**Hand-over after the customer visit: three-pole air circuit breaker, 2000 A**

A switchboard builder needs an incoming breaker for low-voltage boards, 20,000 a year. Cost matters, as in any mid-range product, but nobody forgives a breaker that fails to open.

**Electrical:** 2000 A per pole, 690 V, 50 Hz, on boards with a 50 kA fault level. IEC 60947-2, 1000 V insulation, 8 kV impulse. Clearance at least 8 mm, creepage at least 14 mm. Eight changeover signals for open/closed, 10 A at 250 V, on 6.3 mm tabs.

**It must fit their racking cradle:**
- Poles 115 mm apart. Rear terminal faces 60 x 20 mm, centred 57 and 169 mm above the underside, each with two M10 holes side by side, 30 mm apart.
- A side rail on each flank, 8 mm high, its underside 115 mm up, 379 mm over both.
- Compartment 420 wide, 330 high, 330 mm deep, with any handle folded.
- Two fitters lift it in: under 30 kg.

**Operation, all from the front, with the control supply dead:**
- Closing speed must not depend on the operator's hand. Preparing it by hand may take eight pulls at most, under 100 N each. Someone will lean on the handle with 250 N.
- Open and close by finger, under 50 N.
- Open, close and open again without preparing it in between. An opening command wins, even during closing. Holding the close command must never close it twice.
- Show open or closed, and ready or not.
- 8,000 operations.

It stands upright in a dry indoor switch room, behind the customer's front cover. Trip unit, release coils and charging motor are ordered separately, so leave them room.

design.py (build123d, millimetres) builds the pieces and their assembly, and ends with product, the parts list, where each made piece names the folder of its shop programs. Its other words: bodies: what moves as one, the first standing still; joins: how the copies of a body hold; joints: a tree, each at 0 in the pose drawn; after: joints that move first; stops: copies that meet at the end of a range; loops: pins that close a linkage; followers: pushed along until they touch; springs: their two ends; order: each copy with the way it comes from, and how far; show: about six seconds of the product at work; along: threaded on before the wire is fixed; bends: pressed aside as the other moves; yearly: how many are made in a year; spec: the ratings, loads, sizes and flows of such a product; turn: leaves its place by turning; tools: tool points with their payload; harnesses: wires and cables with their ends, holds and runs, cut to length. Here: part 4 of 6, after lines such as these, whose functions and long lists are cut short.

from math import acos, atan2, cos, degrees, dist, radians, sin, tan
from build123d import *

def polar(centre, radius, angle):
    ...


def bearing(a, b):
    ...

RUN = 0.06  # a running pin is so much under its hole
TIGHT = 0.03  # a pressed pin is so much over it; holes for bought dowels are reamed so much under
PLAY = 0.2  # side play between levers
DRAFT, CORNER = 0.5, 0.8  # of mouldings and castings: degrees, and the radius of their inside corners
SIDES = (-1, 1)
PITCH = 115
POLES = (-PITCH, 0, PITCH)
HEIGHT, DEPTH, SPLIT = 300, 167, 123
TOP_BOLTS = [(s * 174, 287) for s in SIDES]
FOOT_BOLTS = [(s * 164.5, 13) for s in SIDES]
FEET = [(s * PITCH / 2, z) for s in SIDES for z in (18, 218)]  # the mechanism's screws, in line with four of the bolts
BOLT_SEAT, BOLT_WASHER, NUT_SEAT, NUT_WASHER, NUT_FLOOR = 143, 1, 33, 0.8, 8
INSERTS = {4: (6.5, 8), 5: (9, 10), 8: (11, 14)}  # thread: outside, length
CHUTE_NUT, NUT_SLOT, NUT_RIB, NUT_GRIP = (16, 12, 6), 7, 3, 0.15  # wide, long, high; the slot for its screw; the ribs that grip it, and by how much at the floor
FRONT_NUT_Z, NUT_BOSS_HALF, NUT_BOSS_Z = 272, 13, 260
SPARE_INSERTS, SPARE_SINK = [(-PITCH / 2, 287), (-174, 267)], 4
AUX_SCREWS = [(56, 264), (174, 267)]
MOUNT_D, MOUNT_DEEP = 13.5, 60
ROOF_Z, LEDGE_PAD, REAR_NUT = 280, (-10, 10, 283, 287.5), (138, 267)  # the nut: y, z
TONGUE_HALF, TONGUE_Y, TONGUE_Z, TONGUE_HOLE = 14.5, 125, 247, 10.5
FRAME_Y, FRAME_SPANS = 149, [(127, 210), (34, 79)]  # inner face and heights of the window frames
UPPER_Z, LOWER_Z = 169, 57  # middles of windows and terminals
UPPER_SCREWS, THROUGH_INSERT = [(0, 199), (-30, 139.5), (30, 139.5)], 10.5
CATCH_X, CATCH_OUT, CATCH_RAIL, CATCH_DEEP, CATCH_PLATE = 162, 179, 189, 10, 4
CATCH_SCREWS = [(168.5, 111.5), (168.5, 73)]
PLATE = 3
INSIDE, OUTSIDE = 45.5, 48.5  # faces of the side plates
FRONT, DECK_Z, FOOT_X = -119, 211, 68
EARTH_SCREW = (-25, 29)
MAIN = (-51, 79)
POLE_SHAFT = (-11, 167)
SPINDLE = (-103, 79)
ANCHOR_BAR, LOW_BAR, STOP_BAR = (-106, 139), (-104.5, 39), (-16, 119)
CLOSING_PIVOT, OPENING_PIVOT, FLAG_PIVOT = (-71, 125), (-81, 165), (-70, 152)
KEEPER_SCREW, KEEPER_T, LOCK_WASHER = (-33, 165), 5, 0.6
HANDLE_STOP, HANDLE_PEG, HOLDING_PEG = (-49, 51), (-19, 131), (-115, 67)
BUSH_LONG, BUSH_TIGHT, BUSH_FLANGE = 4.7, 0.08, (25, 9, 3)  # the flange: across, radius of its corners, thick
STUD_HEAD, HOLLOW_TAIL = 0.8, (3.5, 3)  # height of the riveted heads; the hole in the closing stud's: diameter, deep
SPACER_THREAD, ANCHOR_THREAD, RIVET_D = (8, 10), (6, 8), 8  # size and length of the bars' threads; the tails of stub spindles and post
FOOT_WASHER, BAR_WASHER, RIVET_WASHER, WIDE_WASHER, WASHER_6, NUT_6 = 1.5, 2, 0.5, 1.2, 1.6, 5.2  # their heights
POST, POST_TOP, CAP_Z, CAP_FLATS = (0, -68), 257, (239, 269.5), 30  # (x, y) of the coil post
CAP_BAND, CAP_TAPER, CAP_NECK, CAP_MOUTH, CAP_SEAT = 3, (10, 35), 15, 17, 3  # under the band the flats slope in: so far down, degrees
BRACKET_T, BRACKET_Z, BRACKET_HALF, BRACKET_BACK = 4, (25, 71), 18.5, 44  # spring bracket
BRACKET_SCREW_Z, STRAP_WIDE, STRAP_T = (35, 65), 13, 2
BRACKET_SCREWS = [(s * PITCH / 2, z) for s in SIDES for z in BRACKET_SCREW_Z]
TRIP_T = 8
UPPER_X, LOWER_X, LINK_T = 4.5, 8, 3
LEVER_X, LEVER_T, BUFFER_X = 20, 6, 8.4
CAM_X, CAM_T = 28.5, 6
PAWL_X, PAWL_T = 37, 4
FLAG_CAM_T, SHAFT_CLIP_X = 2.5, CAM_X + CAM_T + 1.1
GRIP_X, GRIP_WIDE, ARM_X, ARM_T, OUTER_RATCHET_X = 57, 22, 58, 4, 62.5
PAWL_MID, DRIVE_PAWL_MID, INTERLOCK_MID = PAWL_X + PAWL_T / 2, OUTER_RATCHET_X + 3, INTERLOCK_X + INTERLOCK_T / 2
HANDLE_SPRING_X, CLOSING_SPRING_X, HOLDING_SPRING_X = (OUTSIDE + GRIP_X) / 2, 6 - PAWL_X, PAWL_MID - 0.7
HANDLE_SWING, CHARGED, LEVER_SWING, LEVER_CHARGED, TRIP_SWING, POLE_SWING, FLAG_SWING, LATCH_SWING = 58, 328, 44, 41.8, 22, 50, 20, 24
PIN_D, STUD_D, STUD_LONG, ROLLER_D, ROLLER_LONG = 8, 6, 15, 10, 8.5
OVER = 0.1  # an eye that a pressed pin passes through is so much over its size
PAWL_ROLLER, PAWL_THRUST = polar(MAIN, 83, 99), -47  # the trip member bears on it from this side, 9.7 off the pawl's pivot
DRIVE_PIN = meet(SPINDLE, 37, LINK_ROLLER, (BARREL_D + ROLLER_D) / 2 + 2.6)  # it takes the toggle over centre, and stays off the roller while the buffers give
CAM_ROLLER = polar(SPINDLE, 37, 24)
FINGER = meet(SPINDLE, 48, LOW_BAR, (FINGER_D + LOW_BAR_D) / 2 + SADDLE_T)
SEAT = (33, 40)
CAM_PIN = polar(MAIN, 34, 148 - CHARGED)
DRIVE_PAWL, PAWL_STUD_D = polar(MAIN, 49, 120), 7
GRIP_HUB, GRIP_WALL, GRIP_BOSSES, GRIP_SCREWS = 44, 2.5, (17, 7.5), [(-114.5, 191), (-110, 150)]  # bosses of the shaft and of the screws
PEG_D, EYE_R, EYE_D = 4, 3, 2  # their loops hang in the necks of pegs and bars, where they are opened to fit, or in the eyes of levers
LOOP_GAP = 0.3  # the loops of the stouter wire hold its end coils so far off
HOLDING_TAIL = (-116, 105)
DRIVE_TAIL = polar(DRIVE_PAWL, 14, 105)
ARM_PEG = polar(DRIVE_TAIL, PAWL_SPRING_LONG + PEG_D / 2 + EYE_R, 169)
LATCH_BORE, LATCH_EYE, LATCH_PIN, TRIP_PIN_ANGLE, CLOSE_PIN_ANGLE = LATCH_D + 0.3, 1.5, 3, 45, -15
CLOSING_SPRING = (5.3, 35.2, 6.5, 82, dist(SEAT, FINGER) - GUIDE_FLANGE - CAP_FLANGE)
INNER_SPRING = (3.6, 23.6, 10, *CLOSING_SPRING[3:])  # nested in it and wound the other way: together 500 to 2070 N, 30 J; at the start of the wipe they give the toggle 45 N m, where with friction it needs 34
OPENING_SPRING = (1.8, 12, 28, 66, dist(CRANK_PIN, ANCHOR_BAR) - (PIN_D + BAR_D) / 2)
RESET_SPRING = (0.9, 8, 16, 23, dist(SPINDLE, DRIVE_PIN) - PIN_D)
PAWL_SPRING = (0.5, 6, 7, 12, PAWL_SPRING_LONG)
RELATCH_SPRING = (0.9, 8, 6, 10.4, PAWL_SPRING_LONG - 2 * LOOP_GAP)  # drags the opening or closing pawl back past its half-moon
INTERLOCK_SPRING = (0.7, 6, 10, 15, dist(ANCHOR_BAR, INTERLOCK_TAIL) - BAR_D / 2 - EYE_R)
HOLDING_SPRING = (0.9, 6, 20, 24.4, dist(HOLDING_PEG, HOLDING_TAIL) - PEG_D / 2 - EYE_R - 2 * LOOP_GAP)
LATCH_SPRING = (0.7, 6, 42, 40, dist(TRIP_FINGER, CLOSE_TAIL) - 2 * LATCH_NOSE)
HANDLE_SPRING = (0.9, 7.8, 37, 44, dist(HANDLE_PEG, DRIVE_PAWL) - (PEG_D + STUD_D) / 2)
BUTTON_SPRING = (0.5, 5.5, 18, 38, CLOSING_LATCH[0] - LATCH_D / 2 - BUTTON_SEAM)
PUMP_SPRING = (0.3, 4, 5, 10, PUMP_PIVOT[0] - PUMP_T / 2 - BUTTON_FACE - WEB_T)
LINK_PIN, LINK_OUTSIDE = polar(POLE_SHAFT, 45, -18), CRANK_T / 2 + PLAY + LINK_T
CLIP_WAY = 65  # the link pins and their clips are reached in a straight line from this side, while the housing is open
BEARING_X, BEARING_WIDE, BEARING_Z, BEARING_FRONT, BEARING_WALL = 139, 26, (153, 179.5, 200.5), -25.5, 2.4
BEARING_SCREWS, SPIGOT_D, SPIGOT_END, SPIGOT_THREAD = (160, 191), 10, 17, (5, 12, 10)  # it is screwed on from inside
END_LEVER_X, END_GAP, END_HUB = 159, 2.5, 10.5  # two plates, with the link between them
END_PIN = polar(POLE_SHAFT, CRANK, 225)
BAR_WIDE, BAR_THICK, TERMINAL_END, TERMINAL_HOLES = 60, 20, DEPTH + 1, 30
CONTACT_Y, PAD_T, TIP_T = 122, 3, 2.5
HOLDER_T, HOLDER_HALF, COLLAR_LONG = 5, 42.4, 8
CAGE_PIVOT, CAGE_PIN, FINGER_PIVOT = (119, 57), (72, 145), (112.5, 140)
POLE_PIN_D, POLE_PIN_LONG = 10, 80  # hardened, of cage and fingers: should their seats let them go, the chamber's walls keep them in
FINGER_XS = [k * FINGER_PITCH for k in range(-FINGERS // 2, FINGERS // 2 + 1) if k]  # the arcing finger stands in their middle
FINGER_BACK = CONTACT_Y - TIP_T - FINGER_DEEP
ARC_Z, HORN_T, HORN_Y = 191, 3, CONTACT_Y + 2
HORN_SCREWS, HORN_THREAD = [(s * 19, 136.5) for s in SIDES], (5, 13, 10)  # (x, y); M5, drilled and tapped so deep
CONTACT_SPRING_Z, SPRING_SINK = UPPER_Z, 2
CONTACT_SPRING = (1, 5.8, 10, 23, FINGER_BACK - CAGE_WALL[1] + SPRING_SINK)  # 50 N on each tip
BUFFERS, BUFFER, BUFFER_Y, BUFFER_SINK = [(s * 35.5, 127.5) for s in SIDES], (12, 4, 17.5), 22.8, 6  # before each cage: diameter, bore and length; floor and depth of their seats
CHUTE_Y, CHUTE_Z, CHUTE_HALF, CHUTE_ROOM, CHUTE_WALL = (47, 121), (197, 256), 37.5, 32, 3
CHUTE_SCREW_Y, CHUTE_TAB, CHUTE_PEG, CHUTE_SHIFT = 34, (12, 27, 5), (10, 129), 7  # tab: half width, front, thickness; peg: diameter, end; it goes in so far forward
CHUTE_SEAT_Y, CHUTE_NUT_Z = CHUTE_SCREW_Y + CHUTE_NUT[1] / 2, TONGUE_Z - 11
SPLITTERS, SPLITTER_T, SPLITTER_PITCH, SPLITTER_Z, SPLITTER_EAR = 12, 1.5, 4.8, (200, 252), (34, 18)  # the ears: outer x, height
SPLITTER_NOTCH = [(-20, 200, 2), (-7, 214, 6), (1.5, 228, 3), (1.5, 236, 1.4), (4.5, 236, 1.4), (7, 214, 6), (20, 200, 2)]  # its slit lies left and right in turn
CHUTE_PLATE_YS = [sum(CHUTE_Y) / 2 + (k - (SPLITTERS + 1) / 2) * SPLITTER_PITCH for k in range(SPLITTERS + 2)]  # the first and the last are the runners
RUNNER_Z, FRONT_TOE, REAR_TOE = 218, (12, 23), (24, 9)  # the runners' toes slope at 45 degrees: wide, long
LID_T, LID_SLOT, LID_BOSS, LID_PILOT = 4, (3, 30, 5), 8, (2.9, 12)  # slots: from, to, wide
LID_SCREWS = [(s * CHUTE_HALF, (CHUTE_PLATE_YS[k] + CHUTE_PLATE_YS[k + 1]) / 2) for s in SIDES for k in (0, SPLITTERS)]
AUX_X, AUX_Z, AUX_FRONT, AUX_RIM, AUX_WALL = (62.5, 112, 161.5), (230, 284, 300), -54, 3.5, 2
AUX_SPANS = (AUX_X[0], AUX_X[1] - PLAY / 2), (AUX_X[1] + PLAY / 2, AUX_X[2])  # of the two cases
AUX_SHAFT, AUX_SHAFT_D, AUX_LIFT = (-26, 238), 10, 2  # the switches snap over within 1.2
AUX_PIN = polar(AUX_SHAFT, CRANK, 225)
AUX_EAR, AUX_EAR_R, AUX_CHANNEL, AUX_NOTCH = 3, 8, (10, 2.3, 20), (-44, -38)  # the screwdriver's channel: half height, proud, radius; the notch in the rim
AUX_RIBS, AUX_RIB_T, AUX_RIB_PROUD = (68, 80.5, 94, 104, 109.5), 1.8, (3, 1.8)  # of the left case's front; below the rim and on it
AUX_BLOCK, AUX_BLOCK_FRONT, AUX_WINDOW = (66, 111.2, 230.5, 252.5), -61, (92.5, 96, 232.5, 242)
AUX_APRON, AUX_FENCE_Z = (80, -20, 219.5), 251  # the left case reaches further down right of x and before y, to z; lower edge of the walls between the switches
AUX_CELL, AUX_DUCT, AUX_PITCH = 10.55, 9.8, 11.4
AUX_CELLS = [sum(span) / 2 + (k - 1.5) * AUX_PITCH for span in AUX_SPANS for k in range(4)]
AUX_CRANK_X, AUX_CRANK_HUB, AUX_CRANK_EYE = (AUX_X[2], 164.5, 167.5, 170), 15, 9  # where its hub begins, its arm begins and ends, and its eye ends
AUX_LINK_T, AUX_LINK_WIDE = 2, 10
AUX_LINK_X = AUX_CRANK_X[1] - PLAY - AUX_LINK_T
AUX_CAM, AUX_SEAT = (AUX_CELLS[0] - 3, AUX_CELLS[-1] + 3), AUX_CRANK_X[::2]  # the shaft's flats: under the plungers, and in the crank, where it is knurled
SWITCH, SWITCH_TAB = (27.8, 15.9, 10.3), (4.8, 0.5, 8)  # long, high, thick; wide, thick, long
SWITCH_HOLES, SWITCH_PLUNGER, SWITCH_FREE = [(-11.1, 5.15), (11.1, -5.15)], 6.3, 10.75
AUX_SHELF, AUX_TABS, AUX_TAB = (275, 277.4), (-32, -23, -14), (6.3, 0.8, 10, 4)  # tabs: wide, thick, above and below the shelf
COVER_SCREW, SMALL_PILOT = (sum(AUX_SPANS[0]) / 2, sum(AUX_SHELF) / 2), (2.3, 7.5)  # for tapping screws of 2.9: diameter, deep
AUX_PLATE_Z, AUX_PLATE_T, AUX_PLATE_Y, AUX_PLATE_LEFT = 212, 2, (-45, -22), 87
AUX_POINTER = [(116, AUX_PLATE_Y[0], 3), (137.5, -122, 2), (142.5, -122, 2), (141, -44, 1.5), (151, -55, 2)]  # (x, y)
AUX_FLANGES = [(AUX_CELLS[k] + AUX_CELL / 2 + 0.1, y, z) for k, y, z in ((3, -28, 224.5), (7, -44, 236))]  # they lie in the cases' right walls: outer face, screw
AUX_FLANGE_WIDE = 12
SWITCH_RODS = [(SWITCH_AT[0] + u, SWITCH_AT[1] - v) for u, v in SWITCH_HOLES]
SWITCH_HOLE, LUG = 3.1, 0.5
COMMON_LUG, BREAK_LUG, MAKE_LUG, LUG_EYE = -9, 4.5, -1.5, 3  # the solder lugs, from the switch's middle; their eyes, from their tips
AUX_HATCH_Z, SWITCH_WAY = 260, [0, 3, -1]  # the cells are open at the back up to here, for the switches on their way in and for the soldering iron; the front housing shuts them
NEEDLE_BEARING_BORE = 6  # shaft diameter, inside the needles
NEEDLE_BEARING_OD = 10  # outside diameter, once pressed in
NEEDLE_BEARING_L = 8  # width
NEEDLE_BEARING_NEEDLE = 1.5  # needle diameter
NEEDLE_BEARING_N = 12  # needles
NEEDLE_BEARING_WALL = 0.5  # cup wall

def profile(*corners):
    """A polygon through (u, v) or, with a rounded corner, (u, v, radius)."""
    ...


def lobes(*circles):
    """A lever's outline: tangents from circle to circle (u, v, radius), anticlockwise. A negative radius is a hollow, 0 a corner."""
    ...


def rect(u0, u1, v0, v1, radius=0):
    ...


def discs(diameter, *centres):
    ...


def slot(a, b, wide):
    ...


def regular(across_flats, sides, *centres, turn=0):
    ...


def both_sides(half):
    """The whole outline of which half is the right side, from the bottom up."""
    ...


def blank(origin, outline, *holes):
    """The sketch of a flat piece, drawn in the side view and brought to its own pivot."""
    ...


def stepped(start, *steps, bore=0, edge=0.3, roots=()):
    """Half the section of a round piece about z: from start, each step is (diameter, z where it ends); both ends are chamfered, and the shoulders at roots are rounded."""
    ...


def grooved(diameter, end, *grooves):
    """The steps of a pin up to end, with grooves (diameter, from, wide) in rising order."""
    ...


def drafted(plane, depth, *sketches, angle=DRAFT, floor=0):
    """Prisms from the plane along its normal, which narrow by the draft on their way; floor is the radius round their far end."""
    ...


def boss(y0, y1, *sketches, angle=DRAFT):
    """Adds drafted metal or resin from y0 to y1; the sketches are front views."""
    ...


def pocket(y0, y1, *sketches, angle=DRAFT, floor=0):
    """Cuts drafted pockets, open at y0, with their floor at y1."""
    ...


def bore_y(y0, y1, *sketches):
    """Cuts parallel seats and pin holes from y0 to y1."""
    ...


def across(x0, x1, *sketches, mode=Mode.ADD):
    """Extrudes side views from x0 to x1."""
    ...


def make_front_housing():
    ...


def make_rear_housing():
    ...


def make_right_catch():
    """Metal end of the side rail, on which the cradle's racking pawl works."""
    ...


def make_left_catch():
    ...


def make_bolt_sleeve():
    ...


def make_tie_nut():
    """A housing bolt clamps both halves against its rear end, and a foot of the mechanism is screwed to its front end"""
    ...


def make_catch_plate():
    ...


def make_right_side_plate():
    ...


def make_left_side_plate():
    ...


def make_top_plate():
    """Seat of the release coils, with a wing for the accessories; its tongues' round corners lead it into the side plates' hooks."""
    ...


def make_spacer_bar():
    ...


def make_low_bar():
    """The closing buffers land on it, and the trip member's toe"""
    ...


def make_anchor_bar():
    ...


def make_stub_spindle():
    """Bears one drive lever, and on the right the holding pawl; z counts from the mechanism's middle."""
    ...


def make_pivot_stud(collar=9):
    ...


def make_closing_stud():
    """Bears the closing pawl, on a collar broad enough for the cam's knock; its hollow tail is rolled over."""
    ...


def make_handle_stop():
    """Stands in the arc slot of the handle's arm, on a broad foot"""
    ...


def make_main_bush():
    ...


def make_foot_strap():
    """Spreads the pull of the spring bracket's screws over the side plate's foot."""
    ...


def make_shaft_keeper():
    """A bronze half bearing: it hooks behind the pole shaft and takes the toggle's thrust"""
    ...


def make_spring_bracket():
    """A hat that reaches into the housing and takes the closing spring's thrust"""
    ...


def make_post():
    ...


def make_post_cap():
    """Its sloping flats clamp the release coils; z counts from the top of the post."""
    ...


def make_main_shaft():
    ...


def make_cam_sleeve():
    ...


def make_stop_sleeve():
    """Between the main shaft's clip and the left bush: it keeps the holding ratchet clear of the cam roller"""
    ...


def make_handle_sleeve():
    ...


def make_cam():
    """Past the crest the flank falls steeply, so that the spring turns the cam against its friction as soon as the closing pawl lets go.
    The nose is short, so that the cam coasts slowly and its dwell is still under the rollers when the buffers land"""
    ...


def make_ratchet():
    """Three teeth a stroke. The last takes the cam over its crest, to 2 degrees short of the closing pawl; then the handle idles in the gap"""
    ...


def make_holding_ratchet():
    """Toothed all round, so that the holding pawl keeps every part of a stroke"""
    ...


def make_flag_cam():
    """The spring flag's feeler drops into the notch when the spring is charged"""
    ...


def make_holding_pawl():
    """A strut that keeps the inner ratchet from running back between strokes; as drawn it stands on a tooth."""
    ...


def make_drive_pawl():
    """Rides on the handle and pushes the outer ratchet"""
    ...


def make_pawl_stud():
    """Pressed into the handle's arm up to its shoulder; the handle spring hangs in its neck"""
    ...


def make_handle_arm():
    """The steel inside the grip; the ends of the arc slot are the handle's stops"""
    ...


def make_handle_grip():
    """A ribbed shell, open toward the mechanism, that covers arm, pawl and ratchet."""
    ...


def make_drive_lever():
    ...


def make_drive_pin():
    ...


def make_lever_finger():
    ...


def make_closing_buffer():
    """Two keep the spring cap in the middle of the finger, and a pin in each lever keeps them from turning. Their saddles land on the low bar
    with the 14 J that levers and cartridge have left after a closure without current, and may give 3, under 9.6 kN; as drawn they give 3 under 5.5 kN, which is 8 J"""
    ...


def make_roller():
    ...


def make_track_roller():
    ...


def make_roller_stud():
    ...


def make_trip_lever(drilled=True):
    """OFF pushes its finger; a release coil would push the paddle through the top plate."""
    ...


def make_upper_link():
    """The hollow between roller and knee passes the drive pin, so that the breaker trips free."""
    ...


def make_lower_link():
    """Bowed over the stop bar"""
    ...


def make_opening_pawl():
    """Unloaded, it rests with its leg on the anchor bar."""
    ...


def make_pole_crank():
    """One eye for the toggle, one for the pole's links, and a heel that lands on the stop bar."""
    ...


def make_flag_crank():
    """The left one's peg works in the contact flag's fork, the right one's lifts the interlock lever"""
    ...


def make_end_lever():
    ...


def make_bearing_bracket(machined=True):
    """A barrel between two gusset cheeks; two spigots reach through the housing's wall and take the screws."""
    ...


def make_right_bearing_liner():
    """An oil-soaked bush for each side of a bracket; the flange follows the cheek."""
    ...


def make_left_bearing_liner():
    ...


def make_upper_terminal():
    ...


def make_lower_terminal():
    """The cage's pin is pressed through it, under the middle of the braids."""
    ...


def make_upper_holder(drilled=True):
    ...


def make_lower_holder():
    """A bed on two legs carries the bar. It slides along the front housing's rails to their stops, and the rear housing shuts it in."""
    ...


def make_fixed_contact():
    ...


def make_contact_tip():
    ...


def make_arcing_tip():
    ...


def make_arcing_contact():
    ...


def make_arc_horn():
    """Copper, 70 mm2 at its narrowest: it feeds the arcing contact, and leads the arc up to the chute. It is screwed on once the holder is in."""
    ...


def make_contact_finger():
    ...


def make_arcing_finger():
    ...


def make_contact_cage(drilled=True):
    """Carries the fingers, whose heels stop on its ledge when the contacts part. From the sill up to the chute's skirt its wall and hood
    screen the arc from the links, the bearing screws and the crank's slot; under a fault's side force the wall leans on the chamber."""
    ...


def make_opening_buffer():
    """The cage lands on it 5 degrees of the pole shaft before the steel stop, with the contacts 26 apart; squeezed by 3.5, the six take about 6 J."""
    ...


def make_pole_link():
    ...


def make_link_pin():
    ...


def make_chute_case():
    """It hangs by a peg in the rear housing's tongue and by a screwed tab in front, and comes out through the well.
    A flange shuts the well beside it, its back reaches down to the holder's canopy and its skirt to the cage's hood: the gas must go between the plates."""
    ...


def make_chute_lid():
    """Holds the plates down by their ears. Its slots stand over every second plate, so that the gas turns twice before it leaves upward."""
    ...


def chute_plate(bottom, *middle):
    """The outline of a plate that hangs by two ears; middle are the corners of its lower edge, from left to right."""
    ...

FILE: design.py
def make_splitter():
    """Steel draws the arc up its notch; twelve of them cut it into thirteen short arcs and cool it."""
    with BuildPart() as plate:
        extrude(chute_plate(SPLITTER_Z[0], *SPLITTER_NOTCH), SPLITTER_T / 2, both=True)
    return plate.part


def runner(wide, long):
    """An end plate of the stack; the arc's root climbs onto its toe."""
    t, root = SPLITTER_T, RUNNER_Z + 4
    knee = (-t / 2, RUNNER_Z)
    tip = polar(knee, long, -45)
    with BuildPart() as plate:
        extrude(Plane.XZ * blank((0, 0), chute_plate(root), discs(5, (0, SPLITTER_Z[1] - 8))), t / 2, both=True)
        across(-wide / 2, wide / 2, profile((-t / 2, root), (*knee, 2 * t), tip, polar(tip, t, 45), (t / 2, RUNNER_Z + t * tan(radians(22.5)), t), (t / 2, root)))
    return plate.part


def make_front_runner():
    return runner(*FRONT_TOE)


def make_rear_runner():
    return runner(*REAR_TOE)


# ================================================================ Auxiliary block
def aux_front_core():
    """It hollows the block at the foot of the ribbed front"""
    (x0, x1, _, top), start = AUX_BLOCK, AUX_APRON[2] - 1
    return drafted(Plane.XY.offset(start), top - AUX_WALL - 0.5 - start, rect(x0 + AUX_WALL, x1 - AUX_WALL, AUX_BLOCK_FRONT + AUX_WALL, AUX_FRONT + 0.7, 1.4), floor=CORNER)


def aux_wall(x, z):
    """Where the drafted right wall of a case, which is at x under the rim, lies at the height z."""
    return x - (AUX_Z[1] - z) * tan(radians(DRAFT))


def aux_ear(s, edge, screw):
    """The ear on side s, and the hollow channel that leads the screwdriver to it."""
    (x, z), (half, proud, radius), root = screw, AUX_CHANNEL, edge - s
    tip = x + s * (AUX_EAR_R + 1)
    thick_at_root, thick_at_tip = (AUX_EAR + s * (x - at) * tan(radians(2 * DRAFT)) for at in (root, tip))
    with BuildPart() as ear:
        extrude(Plane.XY.offset(z) * profile((root, 0), (tip, 0), (tip, -thick_at_tip), (root, -thick_at_root)), half, both=True)
        extrude(Plane.XZ * lobes((x, z, AUX_EAR_R), (root, z + s * half, 0), (root, z - s * half, 0)), 2 * AUX_EAR, mode=Mode.INTERSECT)
        extrude(Plane.XZ.offset(0.5) * blank((0, 0), rect(root, edge + s * proud, z - half, z + half), discs(2 * radius, (edge + s * radius, z))), -AUX_FRONT - 1.5)
    return ear.part


def aux_ribbed_front():
    """Adds the ribs of the left case, and the hollow block on which they stand."""
    (_, rim, top), root, (low_rib, high_rib) = AUX_Z, AUX_FRONT + 1, AUX_RIB_PROUD
    block, = drafted(Plane.XZ.offset(-root), root - AUX_BLOCK_FRONT, rect(*AUX_BLOCK))
    add(block.chamfer(AUX_WALL, None, [block.edges().group_by(Axis.Y)[0].sort_by(Axis.Z)[-1]]))
    add(aux_front_core(), mode=Mode.SUBTRACT)
    pocket(AUX_BLOCK_FRONT, AUX_FRONT - 2, rect(*AUX_WINDOW, 0.5))
    boss(root, AUX_FRONT - low_rib, *[rect(x - AUX_RIB_T / 2, x + AUX_RIB_T / 2, AUX_BLOCK[3] - 0.5, rim + 0.3) for x in AUX_RIBS])
    boss(root - AUX_RIM, AUX_FRONT - AUX_RIM - high_rib, *[rect(x - AUX_RIB_T / 2, x + AUX_RIB_T / 2, rim + 0.5, top - 0.5) for x in AUX_RIBS])

def aux_case(s, drilled):
    """The case on side s. Four switches hang in cells, each with its three leads; the switchboard's wires come down the open ducts to tabs in the shelf."""
    k, (low, rim, top), (under, deck) = s > 0, AUX_Z, AUX_SHELF
    (x0, x1), cells, screw, (_, *flange_screw) = AUX_SPANS[k], AUX_CELLS[4 * k:4 * k + 4], AUX_SCREWS[k], AUX_FLANGES[k]
    edge, sole = (x1, low) if k else (x0, AUX_APRON[2])
    fore, aft, brim = AUX_FRONT + AUX_WALL + PLAY, -AUX_WALL - PLAY, AUX_FRONT - AUX_RIM + AUX_WALL
    seam, fence, mouth = (Plane.XY.offset(z) for z in (rim, AUX_FENCE_Z, top))
    with BuildPart() as case:
        add(drafted(seam, sole - rim, rect(x0, x1, AUX_FRONT, 0)))
        add(drafted(seam, top - rim, rect(x0 + x1 - edge, edge + s * AUX_RIM, AUX_FRONT - AUX_RIM, 0)))
        add(aux_ear(s, edge, screw))
        if not k:
            x, y, _ = AUX_APRON
            beside = profile((0, 2 * AUX_FRONT), (x, 2 * AUX_FRONT), (x, y), (2 * x1, y), (2 * x1, -y), (0, -y))
            add(drafted(Plane.XY.offset(sole), low - sole, beside), mode=Mode.SUBTRACT)
            add(drafted(mouth, -AUX_WALL - 1, rect(x0 - 2 * AUX_RIM, x0 - 1, *AUX_NOTCH, CORNER)), mode=Mode.SUBTRACT)
            aux_ribbed_front()
        # the rim is cored from its side
        add(drafted(Plane.YZ.offset(edge + s * AUX_RIM), -s * (AUX_RIM + 0.5), rect(brim, aft, rim + AUX_WALL, top - AUX_WALL, 1.2), floor=CORNER), mode=Mode.SUBTRACT)
        # the shaft's room, the cells and the ducts
        add(drafted(fence, sole - 1 - AUX_FENCE_Z, rect(cells[0] - AUX_CELL / 2, cells[-1] + AUX_CELL / 2, fore, AUX_WALL, 1.4), angle=-DRAFT), mode=Mode.SUBTRACT)
        add(drafted(fence, under - AUX_FENCE_Z, *[rect(x - AUX_CELL / 2, x + AUX_CELL / 2, fore, aft, 1.4) for x in cells], floor=CORNER), mode=Mode.SUBTRACT)
        add(drafted(mouth, deck - top, *[rect(x - AUX_DUCT / 2, x + AUX_DUCT / 2, fore, aft, 1.2) for x in cells], floor=CORNER), mode=Mode.SUBTRACT)
        add(drafted(mouth, rim + AUX_WALL - top, *[rect(x - AUX_DUCT / 2, x + AUX_DUCT / 2, brim, AUX_FRONT / 2, 1.2) for x in cells], floor=CORNER), mode=Mode.SUBTRACT)
        # the hatch: room and cells run out through the back
        add(drafted(fence, AUX_HATCH_Z - AUX_FENCE_Z, *[rect(x - AUX_CELL / 2, x + AUX_CELL / 2, AUX_FRONT / 2, AUX_WALL) for x in cells], floor=CORNER), mode=Mode.SUBTRACT)
        with Locations(*[(x, y, deck) for x in cells for y in AUX_TABS]):
            Box(AUX_TAB[0] + RUN, AUX_TAB[1] + RUN, 2 * (deck - under), mode=Mode.SUBTRACT)
        if not k:
            pilot, deep = SMALL_PILOT
            extrude(Plane.XZ.offset(-AUX_FRONT - 1) * discs(pilot + 3, COVER_SCREW), -deep)
            pocket(AUX_FRONT, AUX_FRONT + deep, discs(pilot, COVER_SCREW))
        if drilled:
            across(x0 - 2, x1 + 2, discs(AUX_SHAFT_D + PLAY, AUX_SHAFT), mode=Mode.SUBTRACT)
            across(AUX_X[1], edge - s * AUX_CELL / 2, discs(SWITCH_HOLE, *SWITCH_RODS), mode=Mode.SUBTRACT)  # the outer walls shut the rods in
            across(cells[-1], x1, discs(SWITCH_HOLE, tuple(flange_screw)), mode=Mode.SUBTRACT)
            bore_y(0, -2 * AUX_EAR, discs(5.5, screw))
    return case.part


def make_left_auxiliary_case(drilled=True):
    return aux_case(-1, drilled)


def make_right_auxiliary_case(drilled=True):
    return aux_case(1, drilled)


def make_auxiliary_plate():
    """Hangs under the block by two flanges, which tie its cases together; the pointed finger reaches to the front cover."""
    t, z, (fore, aft), half = AUX_PLATE_T, AUX_PLATE_Z, AUX_PLATE_Y, AUX_FLANGE_WIDE / 2
    (left, left_y, _), (right, right_y, _) = AUX_FLANGES
    left_heel, right_heel, relief = left + t, right - 2 * t, left_y - half - t - 0.5  # where the bends begin
    outline = profile((AUX_PLATE_LEFT, fore, 1), *AUX_POINTER, (right_heel - t, AUX_POINTER[-1][1]), (right_heel - t, right_y - half), (right_heel, right_y - half),
                      (right_heel, right_y + half), (right_heel - t, right_y + half), (right_heel - t, aft, 2), (left_heel, aft), (left_heel, left_y - half),
                      (left_heel + t, left_y - half), (left_heel + t, relief), (AUX_PLATE_LEFT, relief, 1))
    with BuildPart() as plate:
        extrude(Plane.XY.offset(z) * outline, t)
        for s, heel, (_, y, screw_z) in zip(SIDES, (left_heel, right_heel), AUX_FLANGES):
            inner, outer, top = heel + s * t, heel + 2 * s * t, screw_z + half
            extrude(Plane.XZ.offset(-y) * profile((heel, z), (outer, z, 2 * t - 0.001), (outer, top), (inner, top), (inner, z + t, t - 0.001), (heel, z + t)), half, both=True)
            fillet(plate.edges().filter_by(Axis.X).filter_by_position(Axis.Z, top - 0.1, top + 0.1), t)
            across(inner, outer, discs(SMALL_PILOT[0], (y, screw_z)), mode=Mode.SUBTRACT)
    return plate.part


def make_auxiliary_tab(staked=True):
    """A 6.3 x 0.8 tab of IEC 61210, pushed up through the shelf to its shoulder and staked above it; a lead is soldered to its foot"""
    wide, thick, above, below = AUX_TAB
    edge, deck = wide / 2, AUX_SHELF[1] - AUX_SHELF[0]
    top = deck + above
    lug = [(edge, deck), (edge + LUG, deck), (edge - LUG, deck + 3 * LUG), (edge, deck + 3 * LUG)] if staked else []
    outline = both_sides([(edge + 1, -below, 0.5), (edge + 1, 0, 0.5), (edge, 0), *lug, (edge, top - 1, 0.5), (edge - 1, top, 0.5)])
    with BuildPart() as tab:
        extrude(blank((0, 0), outline, discs(1.65, (0, top - 4.5), (0, -below / 2))), thick)
    return tab.part


def aux_flat():
    """The flat that frees the plungers when the breaker is open."""
    return Rot(0, 0, 90 + POLE_SWING) * rect(AUX_SHAFT_D / 2 - AUX_LIFT, AUX_SHAFT_D, -AUX_SHAFT_D, AUX_SHAFT_D)


def make_auxiliary_shaft():
    """Presses the eight plungers while the breaker is closed"""
    with BuildPart() as shaft:
        revolve(stepped(AUX_X[0] - 2, (13, AUX_X[0] + PLAY), (AUX_SHAFT_D, AUX_SEAT[1])), Axis.Z)
        for x0, x1 in (AUX_CAM, AUX_SEAT):
            extrude(Plane.XY.offset(x0) * aux_flat(), x1 - x0, mode=Mode.SUBTRACT)
    return shaft.part


def make_auxiliary_crank():
    """Its arm stands off the case by the hub, so that the link passes between them."""
    _, start, end, eye = (x - AUX_CRANK_X[0] for x in AUX_CRANK_X)
    with BuildPart() as crank:
        add(drafted(Plane.XY.offset(start), end - start, blank(AUX_SHAFT, lobes((*AUX_SHAFT, AUX_CRANK_HUB / 2 + 1), (*AUX_PIN, AUX_CRANK_EYE / 2 + 2)))))
        add(drafted(Plane.XY.offset(start), -start, discs(AUX_CRANK_HUB, (0, 0))))
        add(drafted(Plane.XY.offset(end), eye - end, blank(AUX_SHAFT, discs(AUX_CRANK_EYE, AUX_PIN))))
        fillet([edge for face in crank.faces().filter_by(Axis.Z) for wire in face.inner_wires() for edge in wire.edges()], CORNER)
        extrude(blank((0, 0), discs(AUX_SHAFT_D - TIGHT, (0, 0)), aux_flat()), end, mode=Mode.SUBTRACT)
        extrude(blank(AUX_SHAFT, discs(PEG_D - TIGHT, AUX_PIN)), eye, mode=Mode.SUBTRACT)
    return crank.part


def make_auxiliary_pin():
    """Its flat head keeps the link on and passes the case; its knurled end is pressed into the crank. z counts from under the head"""
    with BuildPart() as pin:
        revolve(stepped(-STUD_HEAD, (7, 0), (PEG_D, AUX_CRANK_X[3] - AUX_LINK_X), edge=0.2), Axis.Z)
    return pin.part


def make_auxiliary_link():
    with BuildPart() as link:
        extrude(blank(END_PIN, slot(END_PIN, AUX_PIN, AUX_LINK_WIDE), discs(PEG_D + OVER, END_PIN, AUX_PIN)), AUX_LINK_T)
    return link.part


def coil(wire, outside, coils, free, fitted):
    with BuildPart() as spring:
        revolve(stepped(0, (outside, fitted), bore=outside - 2 * wire, edge=0), Axis.Z)
    return spring.part


def make_closing_spring():
    return coil(*CLOSING_SPRING)


def make_inner_spring():
    return coil(*INNER_SPRING)


def make_opening_spring():
    return coil(*OPENING_SPRING)


def make_reset_spring():
    return coil(*RESET_SPRING)


def make_pawl_spring():
    return coil(*PAWL_SPRING)


def make_relatch_spring():
    return coil(*RELATCH_SPRING)


def make_interlock_spring():
    return coil(*INTERLOCK_SPRING)


def make_anti_pump_spring():
    return coil(*PUMP_SPRING)


def make_button_spring():
    return coil(*BUTTON_SPRING)


def make_holding_spring():
    return coil(*HOLDING_SPRING)


def make_latch_spring():
    return coil(*LATCH_SPRING)


def make_handle_spring():
    return coil(*HANDLE_SPRING)


def make_contact_spring():
    return coil(*CONTACT_SPRING)


# ================================================================ Bought parts
HEADS = {"socket": {5: (8.5, 5), 6: (10, 6), 8: (13, 8)}, "pan": {2.9: (5.5, 2.4), 3.5: (6.6, 2.6), 5: (9.5, 3.7), 6: (12, 4.6)}, "sunk": {4: (8.96, 2.48)}, "hexagon": {6: (10, 4)},
         "button": {6: (10.5, 3.3)}}


def screw(kind, thread, long):
    head, high = HEADS[kind][thread]
    top = 0 if kind == "sunk" else high
    with BuildPart() as part:
        if kind == "sunk":
            revolve(Plane.XZ * profile((0, -long), (thread / 2, -long), (thread / 2, -high), (head / 2, 0), (0, 0)), Axis.Z)
        elif kind == "hexagon":
            extrude(regular(head, 6, (0, 0)), high)
            extrude(discs(thread, (0, 0)), -long)
        else:
            revolve(Plane.XZ * profile((0, -long), (thread / 2, -long), (thread / 2, 0), (head / 2, 0), (head / 2, high, high * {"socket": 0.1, "pan": 0.6, "button": 0.85}[kind]), (0, high)), Axis.Z)
        if kind == "pan":
            with Locations((0, 0, top)):
                for turn in (0, 90):
                    Box(thread, thread / 5, high, rotation=(0, 0, turn), mode=Mode.SUBTRACT)
        elif kind != "hexagon":
            extrude(Plane.XY.offset(top) * regular(thread * 0.7, 6, (0, 0)), -high / 2, mode=Mode.SUBTRACT)
    return part.part


def ring(bore, outside, thick):
    with BuildPart() as part:
        revolve(stepped(0, (outside, thick), bore=bore, edge=0), Axis.Z)
    return part.part


def tapered_insert(thread, outside, long):
    with BuildPart() as part:
        revolve(Plane.XZ * profile((thread / 2, 0), (outside / 2, 0), (outside / 2 - long * tan(radians(DRAFT)), long), (thread / 2, long)), Axis.Z)
    return part.part


def nut(thread, outline, high):
    with BuildPart() as part:
        extrude(outline, high)
        Hole(thread / 2)
    return part.part


def clip(groove, outside, thick):
    """A retaining ring, open toward +x."""
    with BuildPart() as part:
        extrude(blank((0, 0), discs(outside, (0, 0)), discs(groove, (0, 0)), rect(0, outside, -0.4 * groove, 0.4 * groove)), thick)
    return part.part


def dowel(diameter, long):
    with BuildPart() as part:
        revolve(stepped(0, (diameter, long), edge=diameter / 10), Axis.Z)
    return part.part


def hardened_dowel(diameter, long):
    radius, lead = diameter / 2, diameter / 5
    with BuildPart() as part:
        revolve(Plane.XZ * profile((0, 0), (radius - lead * tan(radians(15)), 0), (radius, lead), (radius, long, 0.08 * diameter), (0, long)), Axis.Z)
    return part.part


def grooved_pin(long):
    with BuildPart() as part:
        revolve(Plane.XZ * profile((0, -long), (PEG_D / 2, -long), (PEG_D / 2, 0), (3.5, 0), (3.5, 2.2, 2), (0, 2.2)), Axis.Z)
    return part.part


def necked_pin(long):
    """A spring peg; the middle of its neck is the origin."""
    with BuildPart() as part:
        revolve(stepped(2.1 - long, *grooved(PEG_D, 2.1, (2.8, -0.7, 1.4))), Axis.Z)
    return part.part


def make_needle_bearing_cup():
    with BuildPart() as cup:
        Cylinder(NEEDLE_BEARING_OD / 2, NEEDLE_BEARING_L)
        fillet(cup.edges().filter_by(GeomType.CIRCLE), 0.8 * NEEDLE_BEARING_WALL)  # drawn and rolled over
        Cylinder(NEEDLE_BEARING_OD / 2 - NEEDLE_BEARING_WALL, NEEDLE_BEARING_L - 2 * NEEDLE_BEARING_WALL, mode=Mode.SUBTRACT)
        Cylinder(NEEDLE_BEARING_BORE / 2 + 0.2 * NEEDLE_BEARING_NEEDLE, NEEDLE_BEARING_L, mode=Mode.SUBTRACT)  # the lips keep the cage in
    return Pos(0, 0, NEEDLE_BEARING_L / 2) * cup.part


def make_needle_bearing_needles():
    middle, room = (NEEDLE_BEARING_BORE + NEEDLE_BEARING_NEEDLE) / 2, NEEDLE_BEARING_L - 2 * NEEDLE_BEARING_WALL
    with BuildPart() as needles:
        Cylinder(middle + 0.25 * NEEDLE_BEARING_NEEDLE, room - 0.2)  # the cage
        Cylinder(middle - 0.2 * NEEDLE_BEARING_NEEDLE, room, mode=Mode.SUBTRACT)
        with PolarLocations(middle, NEEDLE_BEARING_N):
            Cylinder(NEEDLE_BEARING_NEEDLE / 2 - 0.01, room - 0.4 * NEEDLE_BEARING_NEEDLE - 0.6)
    return Pos(0, 0, NEEDLE_BEARING_L / 2) * needles.part


def make_switch_body():
    long, high, thick = SWITCH
    tab, tab_t, tab_long = SWITCH_TAB
    mid = thick / 2
    with BuildPart() as body:
        extrude(blank((0, 0), rect(-long / 2, long / 2, -high / 2, high / 2, 1), discs(SWITCH_HOLE, *SWITCH_HOLES)), thick)
        with Locations((0, 0, thick)):
            Box(14, 8, 0.5, mode=Mode.SUBTRACT)  # the sunk field for the ratings
        with Locations(Location((SWITCH_PLUNGER, high / 2, mid), (90, 0, 0))):
            Cylinder(1.7, 12, mode=Mode.SUBTRACT)
        with Locations((COMMON_LUG, -high / 2 - tab_long / 2 + 0.5, mid)):
            Box(tab_t, tab_long + 1, tab)  # common
        with Locations(*[(long / 2 + tab_long / 2 - 0.5, y, mid) for y in (BREAK_LUG, MAKE_LUG)]):
            Box(tab_long + 1, tab_t, tab)  # break and make
        with Locations(Location((COMMON_LUG, -high / 2 - tab_long + LUG_EYE, mid), (0, 90, 0))):
            Cylinder(0.8, 3, mode=Mode.SUBTRACT)
        with Locations(Location((long / 2 + tab_long - LUG_EYE, (BREAK_LUG + MAKE_LUG) / 2, mid), (90, 0, 0))):
            Cylinder(0.8, 9, mode=Mode.SUBTRACT)
    return body.part


def make_switch_plunger():
    with BuildPart() as plunger:
        with Locations(Location((SWITCH_PLUNGER, SWITCH_FREE, SWITCH[2] / 2), (90, 0, 0))):
            Cylinder(1.6, 6, align=(Align.CENTER, Align.CENTER, Align.MIN))
        fillet(plunger.edges().group_by(Axis.Y)[-1], 1)
    return plunger.part


# ================================================================ Places
def side(x, at, turn=0):
    """A piece drawn in the side view, with its origin at x and (y, z)."""
    return Pos(x, *at) * Rot(turn, 0, 0) * Plane.YZ.location


def outward(s, x, at, turn=0):
    """A round piece at s * x, whose z points toward side s."""
    return side(s * x, at, turn) * Rot(90 - 90 * s, 0, 0)


def front(y, at):
    """A piece at y and (x, z), whose z points at the operator."""
    return Pos(at[0], y, at[1]) * Rot(90, 0, 0)


def rear(y, at):
    return Pos(at[0], y, at[1]) * Rot(-90, 0, 0)


def strung(x, start, end, skip=0):
    """A piece whose z runs from start toward end, both (y, z), beginning skip along."""
    way = bearing(start, end)
    return Pos(x, *polar(start, skip, way)) * Rot(way - 90, 0, 0) * Rot(0, 0, 90)


def centred(pin):
    """Puts the middle of a pin on the origin."""
    return Pos(0, 0, -pin.bounding_box().size.Z / 2) * pin


def pair(x, thick):
    """Where the left and the right one of two plates begin."""
    return -x - thick, x


UPPER_PLACES = [(c + x, z) for c in POLES for x, z in UPPER_SCREWS]
HORN_PLACES = [(c + x, y, UPPER_Z + BAR_THICK / 2 + HORN_T) for c in POLES for x, y in HORN_SCREWS]
CATCH_PLACES = [(s * x, z) for s in SIDES for x, z in CATCH_SCREWS]
BEARING_PLACES = [(s * BEARING_X, z) for s in SIDES for z in BEARING_SCREWS]
FINGER_PLACES = [c + x for c in POLES for x in FINGER_XS]
TRACK_PLACES = [*[outward(s, LEVER_X + LEVER_T + PLAY, CAM_ROLLER) for s in SIDES], side(-NEEDLE_BEARING_L / 2, PAWL_ROLLER)]

if __name__ == "__main__":
    e_clip_4, e_clip_6, e_clip_9 = clip(4, 9, 0.7), clip(6, 12, 0.7), clip(9, 18.5, 1.1)
    insert = {thread: tapered_insert(thread, *size) for thread, size in INSERTS.items()}
    through_insert, foot_washer, bar_washer, nut_washer = tapered_insert(5, THROUGH_INSERT, DEPTH - FRAME_Y - 0.5), ring(6.4, 14, FOOT_WASHER), ring(8.4, 18, BAR_WASHER), ring(8.4, 13, NUT_WASHER)
    nut_8, chute_nut = nut(8, regular(13, 6, (0, 0)), 6.8), nut(6, rect(-CHUTE_NUT[0] / 2, CHUTE_NUT[0] / 2, -CHUTE_NUT[1] / 2, CHUTE_NUT[1] / 2), CHUTE_NUT[2])
    long_bolt, bolt, holder_screw, foot_screw, aux_screw = screw("socket", 8, 120), screw("socket", 8, 80), screw("socket", 5, 16), screw("pan", 6, 12), screw("pan", 5, 12)
    catch_screw, bearing_screw, keeper_screw, bracket_screw, grip_screw = screw("sunk", 4, 16), screw("socket", 5, 10), screw("pan", 5, 10), screw("button", 6, 16), screw("pan", 3.5, 13)
    short_peg, long_peg, lever_pin, switch_rod, horn_screw = grooved_pin(8), necked_pin(12), dowel(LATCH_PIN, 14), dowel(3, 94), screw("socket", 5, 12)
    pole_pin, link_dowel, tie_nut = hardened_dowel(POLE_PIN_D, POLE_PIN_LONG), hardened_dowel(PIN_D, POLE_PIN_LONG), make_tie_nut()
    track_roller, needle_cup, needles = make_track_roller(), make_needle_bearing_cup(), make_needle_bearing_needles()
    catch_plate, spacer_bar, stub_spindle, pivot_stud, keeper, bush = make_catch_plate(), make_spacer_bar(), make_stub_spindle(), make_pivot_stud(), make_shaft_keeper(), make_main_bush()
    cam, cam_sleeve, drive_lever, roller, roller_stud = make_cam(), make_cam_sleeve(), make_drive_lever(), make_roller(), make_roller_stud()
    upper_link, lower_link, opening_pawl, trip_lever, flag_crank = make_upper_link(), make_lower_link(), make_opening_pawl(), make_trip_lever(), make_flag_crank()
    pole_crank, bearing_bracket, pole_link, link_pin = make_pole_crank(), make_bearing_bracket(), make_pole_link(), make_link_pin()
    left_liner, right_liner, foot_strap, rivet_washer = make_left_bearing_liner(), make_right_bearing_liner(), make_foot_strap(), ring(RIVET_D, 14, RIVET_WASHER)
    upper_terminal, lower_terminal, upper_holder, lower_holder = make_upper_terminal(), make_lower_terminal(), make_upper_holder(), make_lower_holder()
    fixed_contact, contact_tip, arc_horn, main_finger, cage = make_fixed_contact(), make_contact_tip(), make_arc_horn(), make_contact_finger(), make_contact_cage()
    arcing_contact, arcing_tip, arcing_finger, bolt_washer = make_arcing_contact(), make_arcing_tip(), make_arcing_finger(), ring(8, 14, BOLT_WASHER)
    opening_spring, reset_spring, pawl_spring, contact_spring = make_opening_spring(), make_reset_spring(), make_pawl_spring(), make_contact_spring()
    button_spring, chute_case, chute_lid, splitter, front_runner, rear_runner = make_button_spring(), make_chute_case(), make_chute_lid(), make_splitter(), make_front_runner(), make_rear_runner()
    bolt_sleeve, wide_washer, washer_6, nut_6, chute_screw = make_bolt_sleeve(), ring(5.3, 15, WIDE_WASHER), ring(6.4, 12, WASHER_6), nut(6, regular(10, 6, (0, 0)), NUT_6), screw("socket", 6, 20)
    switch_body, switch_plunger, auxiliary_tab = make_switch_body(), make_switch_plunger(), make_auxiliary_tab()
    closing_buffer, opening_buffer, relatch_spring, lock_washer = make_closing_buffer(), make_opening_buffer(), make_relatch_spring(), ring(5.3, 9, LOCK_WASHER)
    end_lever, washer_12, small_screw = make_end_lever(), ring(13, 24, END_GAP), screw("pan", 2.9, 6.5)

    assembly = Compound(children=[
        Location() * make_rear_housing(),  # Rear housing-1
        Location() * make_front_housing(),  # Front housing-1
        *[rear(BOLT_SEAT, at) * bolt_washer for at in TOP_BOLTS + FOOT_BOLTS + FEET],  # Bolt washer
        *[rear(BOLT_SEAT + BOLT_WASHER, at) * long_bolt for at in TOP_BOLTS + FEET],  # Long bolt
        *[rear(NUT_SEAT, at) * bolt_sleeve for at in TOP_BOLTS],  # Bolt sleeve
        *[front(NUT_SEAT, at) * nut_washer for at in TOP_BOLTS],  # Nut washer
        *[front(NUT_SEAT - NUT_WASHER, at) * nut_8 for at in TOP_BOLTS],  # Housing nut
        *[rear(BOLT_SEAT + BOLT_WASHER, at) * bolt for at in FOOT_BOLTS],  # Housing bolt
        *[rear(MOUNT_DEEP, at) * insert[8] for at in FOOT_BOLTS],  # Insert M8
        *[rear(0, at) * tie_nut for at in FEET],  # Tie nut
        *[rear(0, at) * insert[5] for at in AUX_SCREWS],  # Insert M5
        *[rear(SPARE_SINK, at) * insert[5] for at in SPARE_INSERTS],  # Insert M5
        *[rear(CATCH_DEEP, at) * insert[4] for at in CATCH_PLACES],  # Insert M4
        *[front(DEPTH - 0.5, at) * through_insert for at in UPPER_PLACES],  # Through insert
        *[Pos(c, CHUTE_NUT[1] / 2 + 1, FRONT_NUT_Z) * chute_nut for c in POLES],  # Chute nut
        *[Pos(c, REAR_NUT[0] + CHUTE_NUT[1] / 2, REAR_NUT[1]) * chute_nut for c in POLES],  # Chute nut
        *[Pos(c, CHUTE_SCREW_Y, CHUTE_NUT_Z) * chute_nut for c in POLES],  # Chute nut
        Location() * make_left_catch(),  # Left catch-1
        Location() * make_right_catch(),  # Right catch-1
        *[front(CATCH_PLATE, at) * catch_plate for at in CATCH_PLACES[::2]],  # Catch plate
        *[front(0, at) * catch_screw for at in CATCH_PLACES],  # Catch screw

        *[Pos(c, 0, UPPER_Z) * upper_terminal for c in POLES],  # Upper terminal
        *[Pos(c, 0, UPPER_Z) * upper_holder for c in POLES],  # Upper holder
        *[front(CONTACT_Y + PAD_T, (c, UPPER_Z)) * fixed_contact for c in POLES],  # Fixed contact
        *[Pos(c, HORN_Y, UPPER_Z + BAR_THICK / 2) * arc_horn for c in POLES],  # Arc horn
        *[Pos(at) * lock_washer for at in HORN_PLACES],  # Horn washer
        *[Pos(at) * Pos(0, 0, LOCK_WASHER) * horn_screw for at in HORN_PLACES],  # Horn screw
        *[front(HORN_Y, (c, ARC_Z)) * arcing_contact for c in POLES],  # Arcing contact
        *[Pos(c, 0, LOWER_Z) * lower_terminal for c in POLES],  # Lower terminal
        *[Pos(c, 0, LOWER_Z) * lower_holder for c in POLES],  # Lower holder
        *[front(FRAME_Y - HOLDER_T, at) * holder_screw for at in UPPER_PLACES],  # Holder screw
        *[side(c, CAGE_PIVOT) * centred(pole_pin) for c in POLES],  # Cage pin
        *[Pos(c, 0, 0) * cage for c in POLES],  # Contact cage
        *[side(c, FINGER_PIVOT) * centred(pole_pin) for c in POLES],  # Finger pin
        *[side(x, FINGER_PIVOT) * main_finger for x in FINGER_PLACES],  # Contact finger
        *[rear(CONTACT_Y - TIP_T, (x, UPPER_Z)) * contact_tip for x in FINGER_PLACES],  # Contact tip
        *[side(c, FINGER_PIVOT) * arcing_finger for c in POLES],  # Arcing finger
        *[rear(CONTACT_Y - TIP_T, (c, ARC_Z)) * arcing_tip for c in POLES],  # Arcing tip
        *[front(FINGER_BACK, (x, CONTACT_SPRING_Z)) * contact_spring for x in (*FINGER_PLACES, *POLES)],  # Contact spring
        *[side(c + x, LINK_PIN) * pole_link for c in POLES for x in pair(LINK_OUTSIDE - LINK_T, LINK_T)],  # Pole link
        *[side(c, CAGE_PIN) * centred(link_dowel) for c in POLES],  # Link dowel
        *[side(c, LINK_PIN) * link_pin for c in POLES],  # Link pin
        *[side(c + LINK_OUTSIDE, LINK_PIN, CLIP_WAY - 180) * e_clip_6 for c in POLES],  # Link clip
        *[rear(BUFFER_Y, (c + x, z)) * opening_buffer for c in POLES for x, z in BUFFERS],  # Opening buffer

        *[Pos(c, 0, 0) * chute_case for c in POLES],  # Chute case
        *[Pos(c, CHUTE_PLATE_YS[0], 0) * front_runner for c in POLES],  # Front runner
        *[Pos(c, CHUTE_PLATE_YS[-1], 0) * rear_runner for c in POLES],  # Rear runner
        *[front(y, (c, 0)) * Rot(0, 180 * k, 0) * splitter for c in POLES for k, y in enumerate(CHUTE_PLATE_YS[1:-1])],  # Splitter
        *[Pos(c, 0, CHUTE_Z[1]) * chute_lid for c in POLES],  # Chute lid
        *[Pos(c + x, y, CHUTE_Z[1] + LID_T) * grip_screw for c in POLES for x, y in LID_SCREWS],  # Lid screw
        *[Pos(c, CHUTE_SCREW_Y, TONGUE_Z + CHUTE_TAB[2]) * washer_6 for c in POLES],  # Chute washer
        *[Pos(c, CHUTE_SCREW_Y, TONGUE_Z + CHUTE_TAB[2] + WASHER_6) * chute_screw for c in POLES],  # Chute screw

        Location() * make_left_side_plate(),  # Left side plate-1
        Location() * make_right_side_plate(),  # Right side plate-1
        Pos(0, 0, DECK_Z) * make_top_plate(),  # Top plate-1

        Pos(*POST, DECK_Z + PLATE) * make_post(),  # Post-1
        Pos(*POST, POST_TOP) * make_post_cap(),  # Post cap-1
        Pos(*POST, POST_TOP + CAP_SEAT) * screw("pan", 5, 12),  # Post screw-1
        side(0, LOW_BAR) * make_low_bar(),  # Low bar-1
        side(0, STOP_BAR) * spacer_bar,  # Spacer bar-1
        *[outward(-1, OUTSIDE, at) * bar_washer for at in (LOW_BAR, STOP_BAR)],  # Bar washer
        *[outward(-1, OUTSIDE + BAR_WASHER, at, 30) * nut_8 for at in (LOW_BAR, STOP_BAR)],  # Bar nut
        side(0, ANCHOR_BAR) * make_anchor_bar(),  # Anchor bar-1
        outward(-1, OUTSIDE, ANCHOR_BAR) * washer_6,  # Anchor washer-1
        outward(-1, OUTSIDE + WASHER_6, ANCHOR_BAR) * nut_6,  # Anchor nut-1
        outward(-1, -INSIDE, EARTH_SCREW) * screw("hexagon", 6, 20),  # Earth screw-1
        *[side(OUTSIDE + x, EARTH_SCREW) * washer_6 for x in (0, WASHER_6 + NUT_6)],  # Earth washer
        *[side(OUTSIDE + x + WASHER_6, EARTH_SCREW) * nut_6 for x in (0, WASHER_6 + NUT_6)],  # Earth nut
        *[outward(s, 0, SPINDLE) * stub_spindle for s in SIDES],  # Stub spindle
        *[outward(s, OUTSIDE, SPINDLE) * rivet_washer for s in SIDES],  # Rivet washer
        *[outward(s, 0, FLAG_PIVOT) * pivot_stud for s in SIDES],  # Pivot stud
        outward(-1, 0, CLOSING_PIVOT) * make_closing_stud(),  # Closing stud-1
        *[outward(s, PAWL_X - 0.9, at, turn) * e_clip_4 for s, at, turn in ((-1, FLAG_PIVOT, 0), (-1, CLOSING_PIVOT, 0), (1, FLAG_PIVOT, 180))],  # Stud clip
        *[outward(s, OUTSIDE, MAIN) * bush for s in SIDES],  # Main bush
        *[side(x, POLE_SHAFT) * keeper for x in pair(INSIDE - KEEPER_T, KEEPER_T)],  # Shaft keeper
        *[outward(s, OUTSIDE, KEEPER_SCREW) * wide_washer for s in SIDES],  # Wide washer
        *[outward(s, OUTSIDE + WIDE_WASHER, KEEPER_SCREW) * lock_washer for s in SIDES],  # Keeper washer
        *[outward(s, OUTSIDE + WIDE_WASHER + LOCK_WASHER, KEEPER_SCREW) * keeper_screw for s in SIDES],  # Keeper screw
        *[front(-PLATE, at) * foot_washer for at in FEET],  # Foot washer
        *[front(-PLATE - FOOT_WASHER, at) * foot_screw for at in FEET],  # Foot screw
        Location() * make_spring_bracket(),  # Spring bracket-1
        *[front(-PLATE, (s * PITCH / 2, 0)) * foot_strap for s in SIDES],  # Foot strap
        *[front(-PLATE - STRAP_T, at) * bracket_screw for at in BRACKET_SCREWS],  # Bracket screw
        *[rear(BRACKET_T, at) * nut_6 for at in BRACKET_SCREWS],  # Bracket nut
        side(0, SEAT) * centred(hardened_dowel(PIN_D, 50)),  # Seat pin-1

        side(0, MAIN) * make_main_shaft(),  # Main shaft-1
        *[side(x, MAIN) * cam for x in pair(CAM_X, CAM_T)],  # Cam
        side(-CAM_X - 6.5, CAM_PIN) * centred(hardened_dowel(6, 12)),  # Cam pin-1
        *[outward(s, TRIP_T / 2 + PLAY, MAIN) * cam_sleeve for s in SIDES],  # Cam sleeve
        side(CAM_X + CAM_T, MAIN) * washer_12,  # Cam washer-1
        side(PAWL_X, MAIN) * make_holding_ratchet(),  # Holding ratchet-1
        side(OUTER_RATCHET_X, MAIN) * make_ratchet(),  # Ratchet-1
        side(PAWL_X + PAWL_T, MAIN) * make_flag_cam(),  # Flag cam-1
        side(-SHAFT_CLIP_X, MAIN, 90) * e_clip_9,  # Shaft clip-1
        outward(-1, SHAFT_CLIP_X, MAIN) * make_stop_sleeve(),  # Stop sleeve-1
        side(PAWL_X - 1.3, SPINDLE) * e_clip_9,  # Shaft clip-2
        side(PAWL_X, SPINDLE) * make_holding_pawl(),  # Holding pawl-1
        outward(-1, -HOLDING_SPRING_X, HOLDING_PEG) * long_peg,  # Long peg-1
        strung(HOLDING_SPRING_X, HOLDING_PEG, HOLDING_TAIL, PEG_D / 2 + LOOP_GAP) * make_holding_spring(),  # Holding spring-1
        side(OUTSIDE + BUSH_FLANGE[2] + PLAY, MAIN) * make_handle_sleeve(),  # Handle sleeve-1
        side(ARM_X, MAIN) * make_handle_arm(),  # Handle arm-1
        side(GRIP_X, MAIN) * make_handle_grip(),  # Handle grip-1
        *[outward(-1, -ARM_X, at) * grip_screw for at in GRIP_SCREWS],  # Grip screw
        side(OUTER_RATCHET_X, DRIVE_PAWL) * make_drive_pawl(),  # Drive pawl-1
        side(0, DRIVE_PAWL) * make_pawl_stud(),  # Pawl stud-1
        side(0, HANDLE_STOP) * make_handle_stop(),  # Handle stop-1
        side(HANDLE_SPRING_X, HANDLE_PEG) * long_peg,  # Long peg-2
        side(DRIVE_PAWL_MID, ARM_PEG) * long_peg,  # Long peg-3
        strung(DRIVE_PAWL_MID, ARM_PEG, DRIVE_TAIL, PEG_D / 2) * pawl_spring,  # Pawl spring-1
        strung(HANDLE_SPRING_X, HANDLE_PEG, DRIVE_PAWL, PEG_D / 2) * make_handle_spring(),  # Handle spring-1
        *[side(x, SPINDLE) * drive_lever for x in pair(LEVER_X, LEVER_T)],  # Drive lever
        side(0, DRIVE_PIN) * make_drive_pin(),  # Drive pin-1
        side(0, FINGER) * make_lever_finger(),  # Lever finger-1
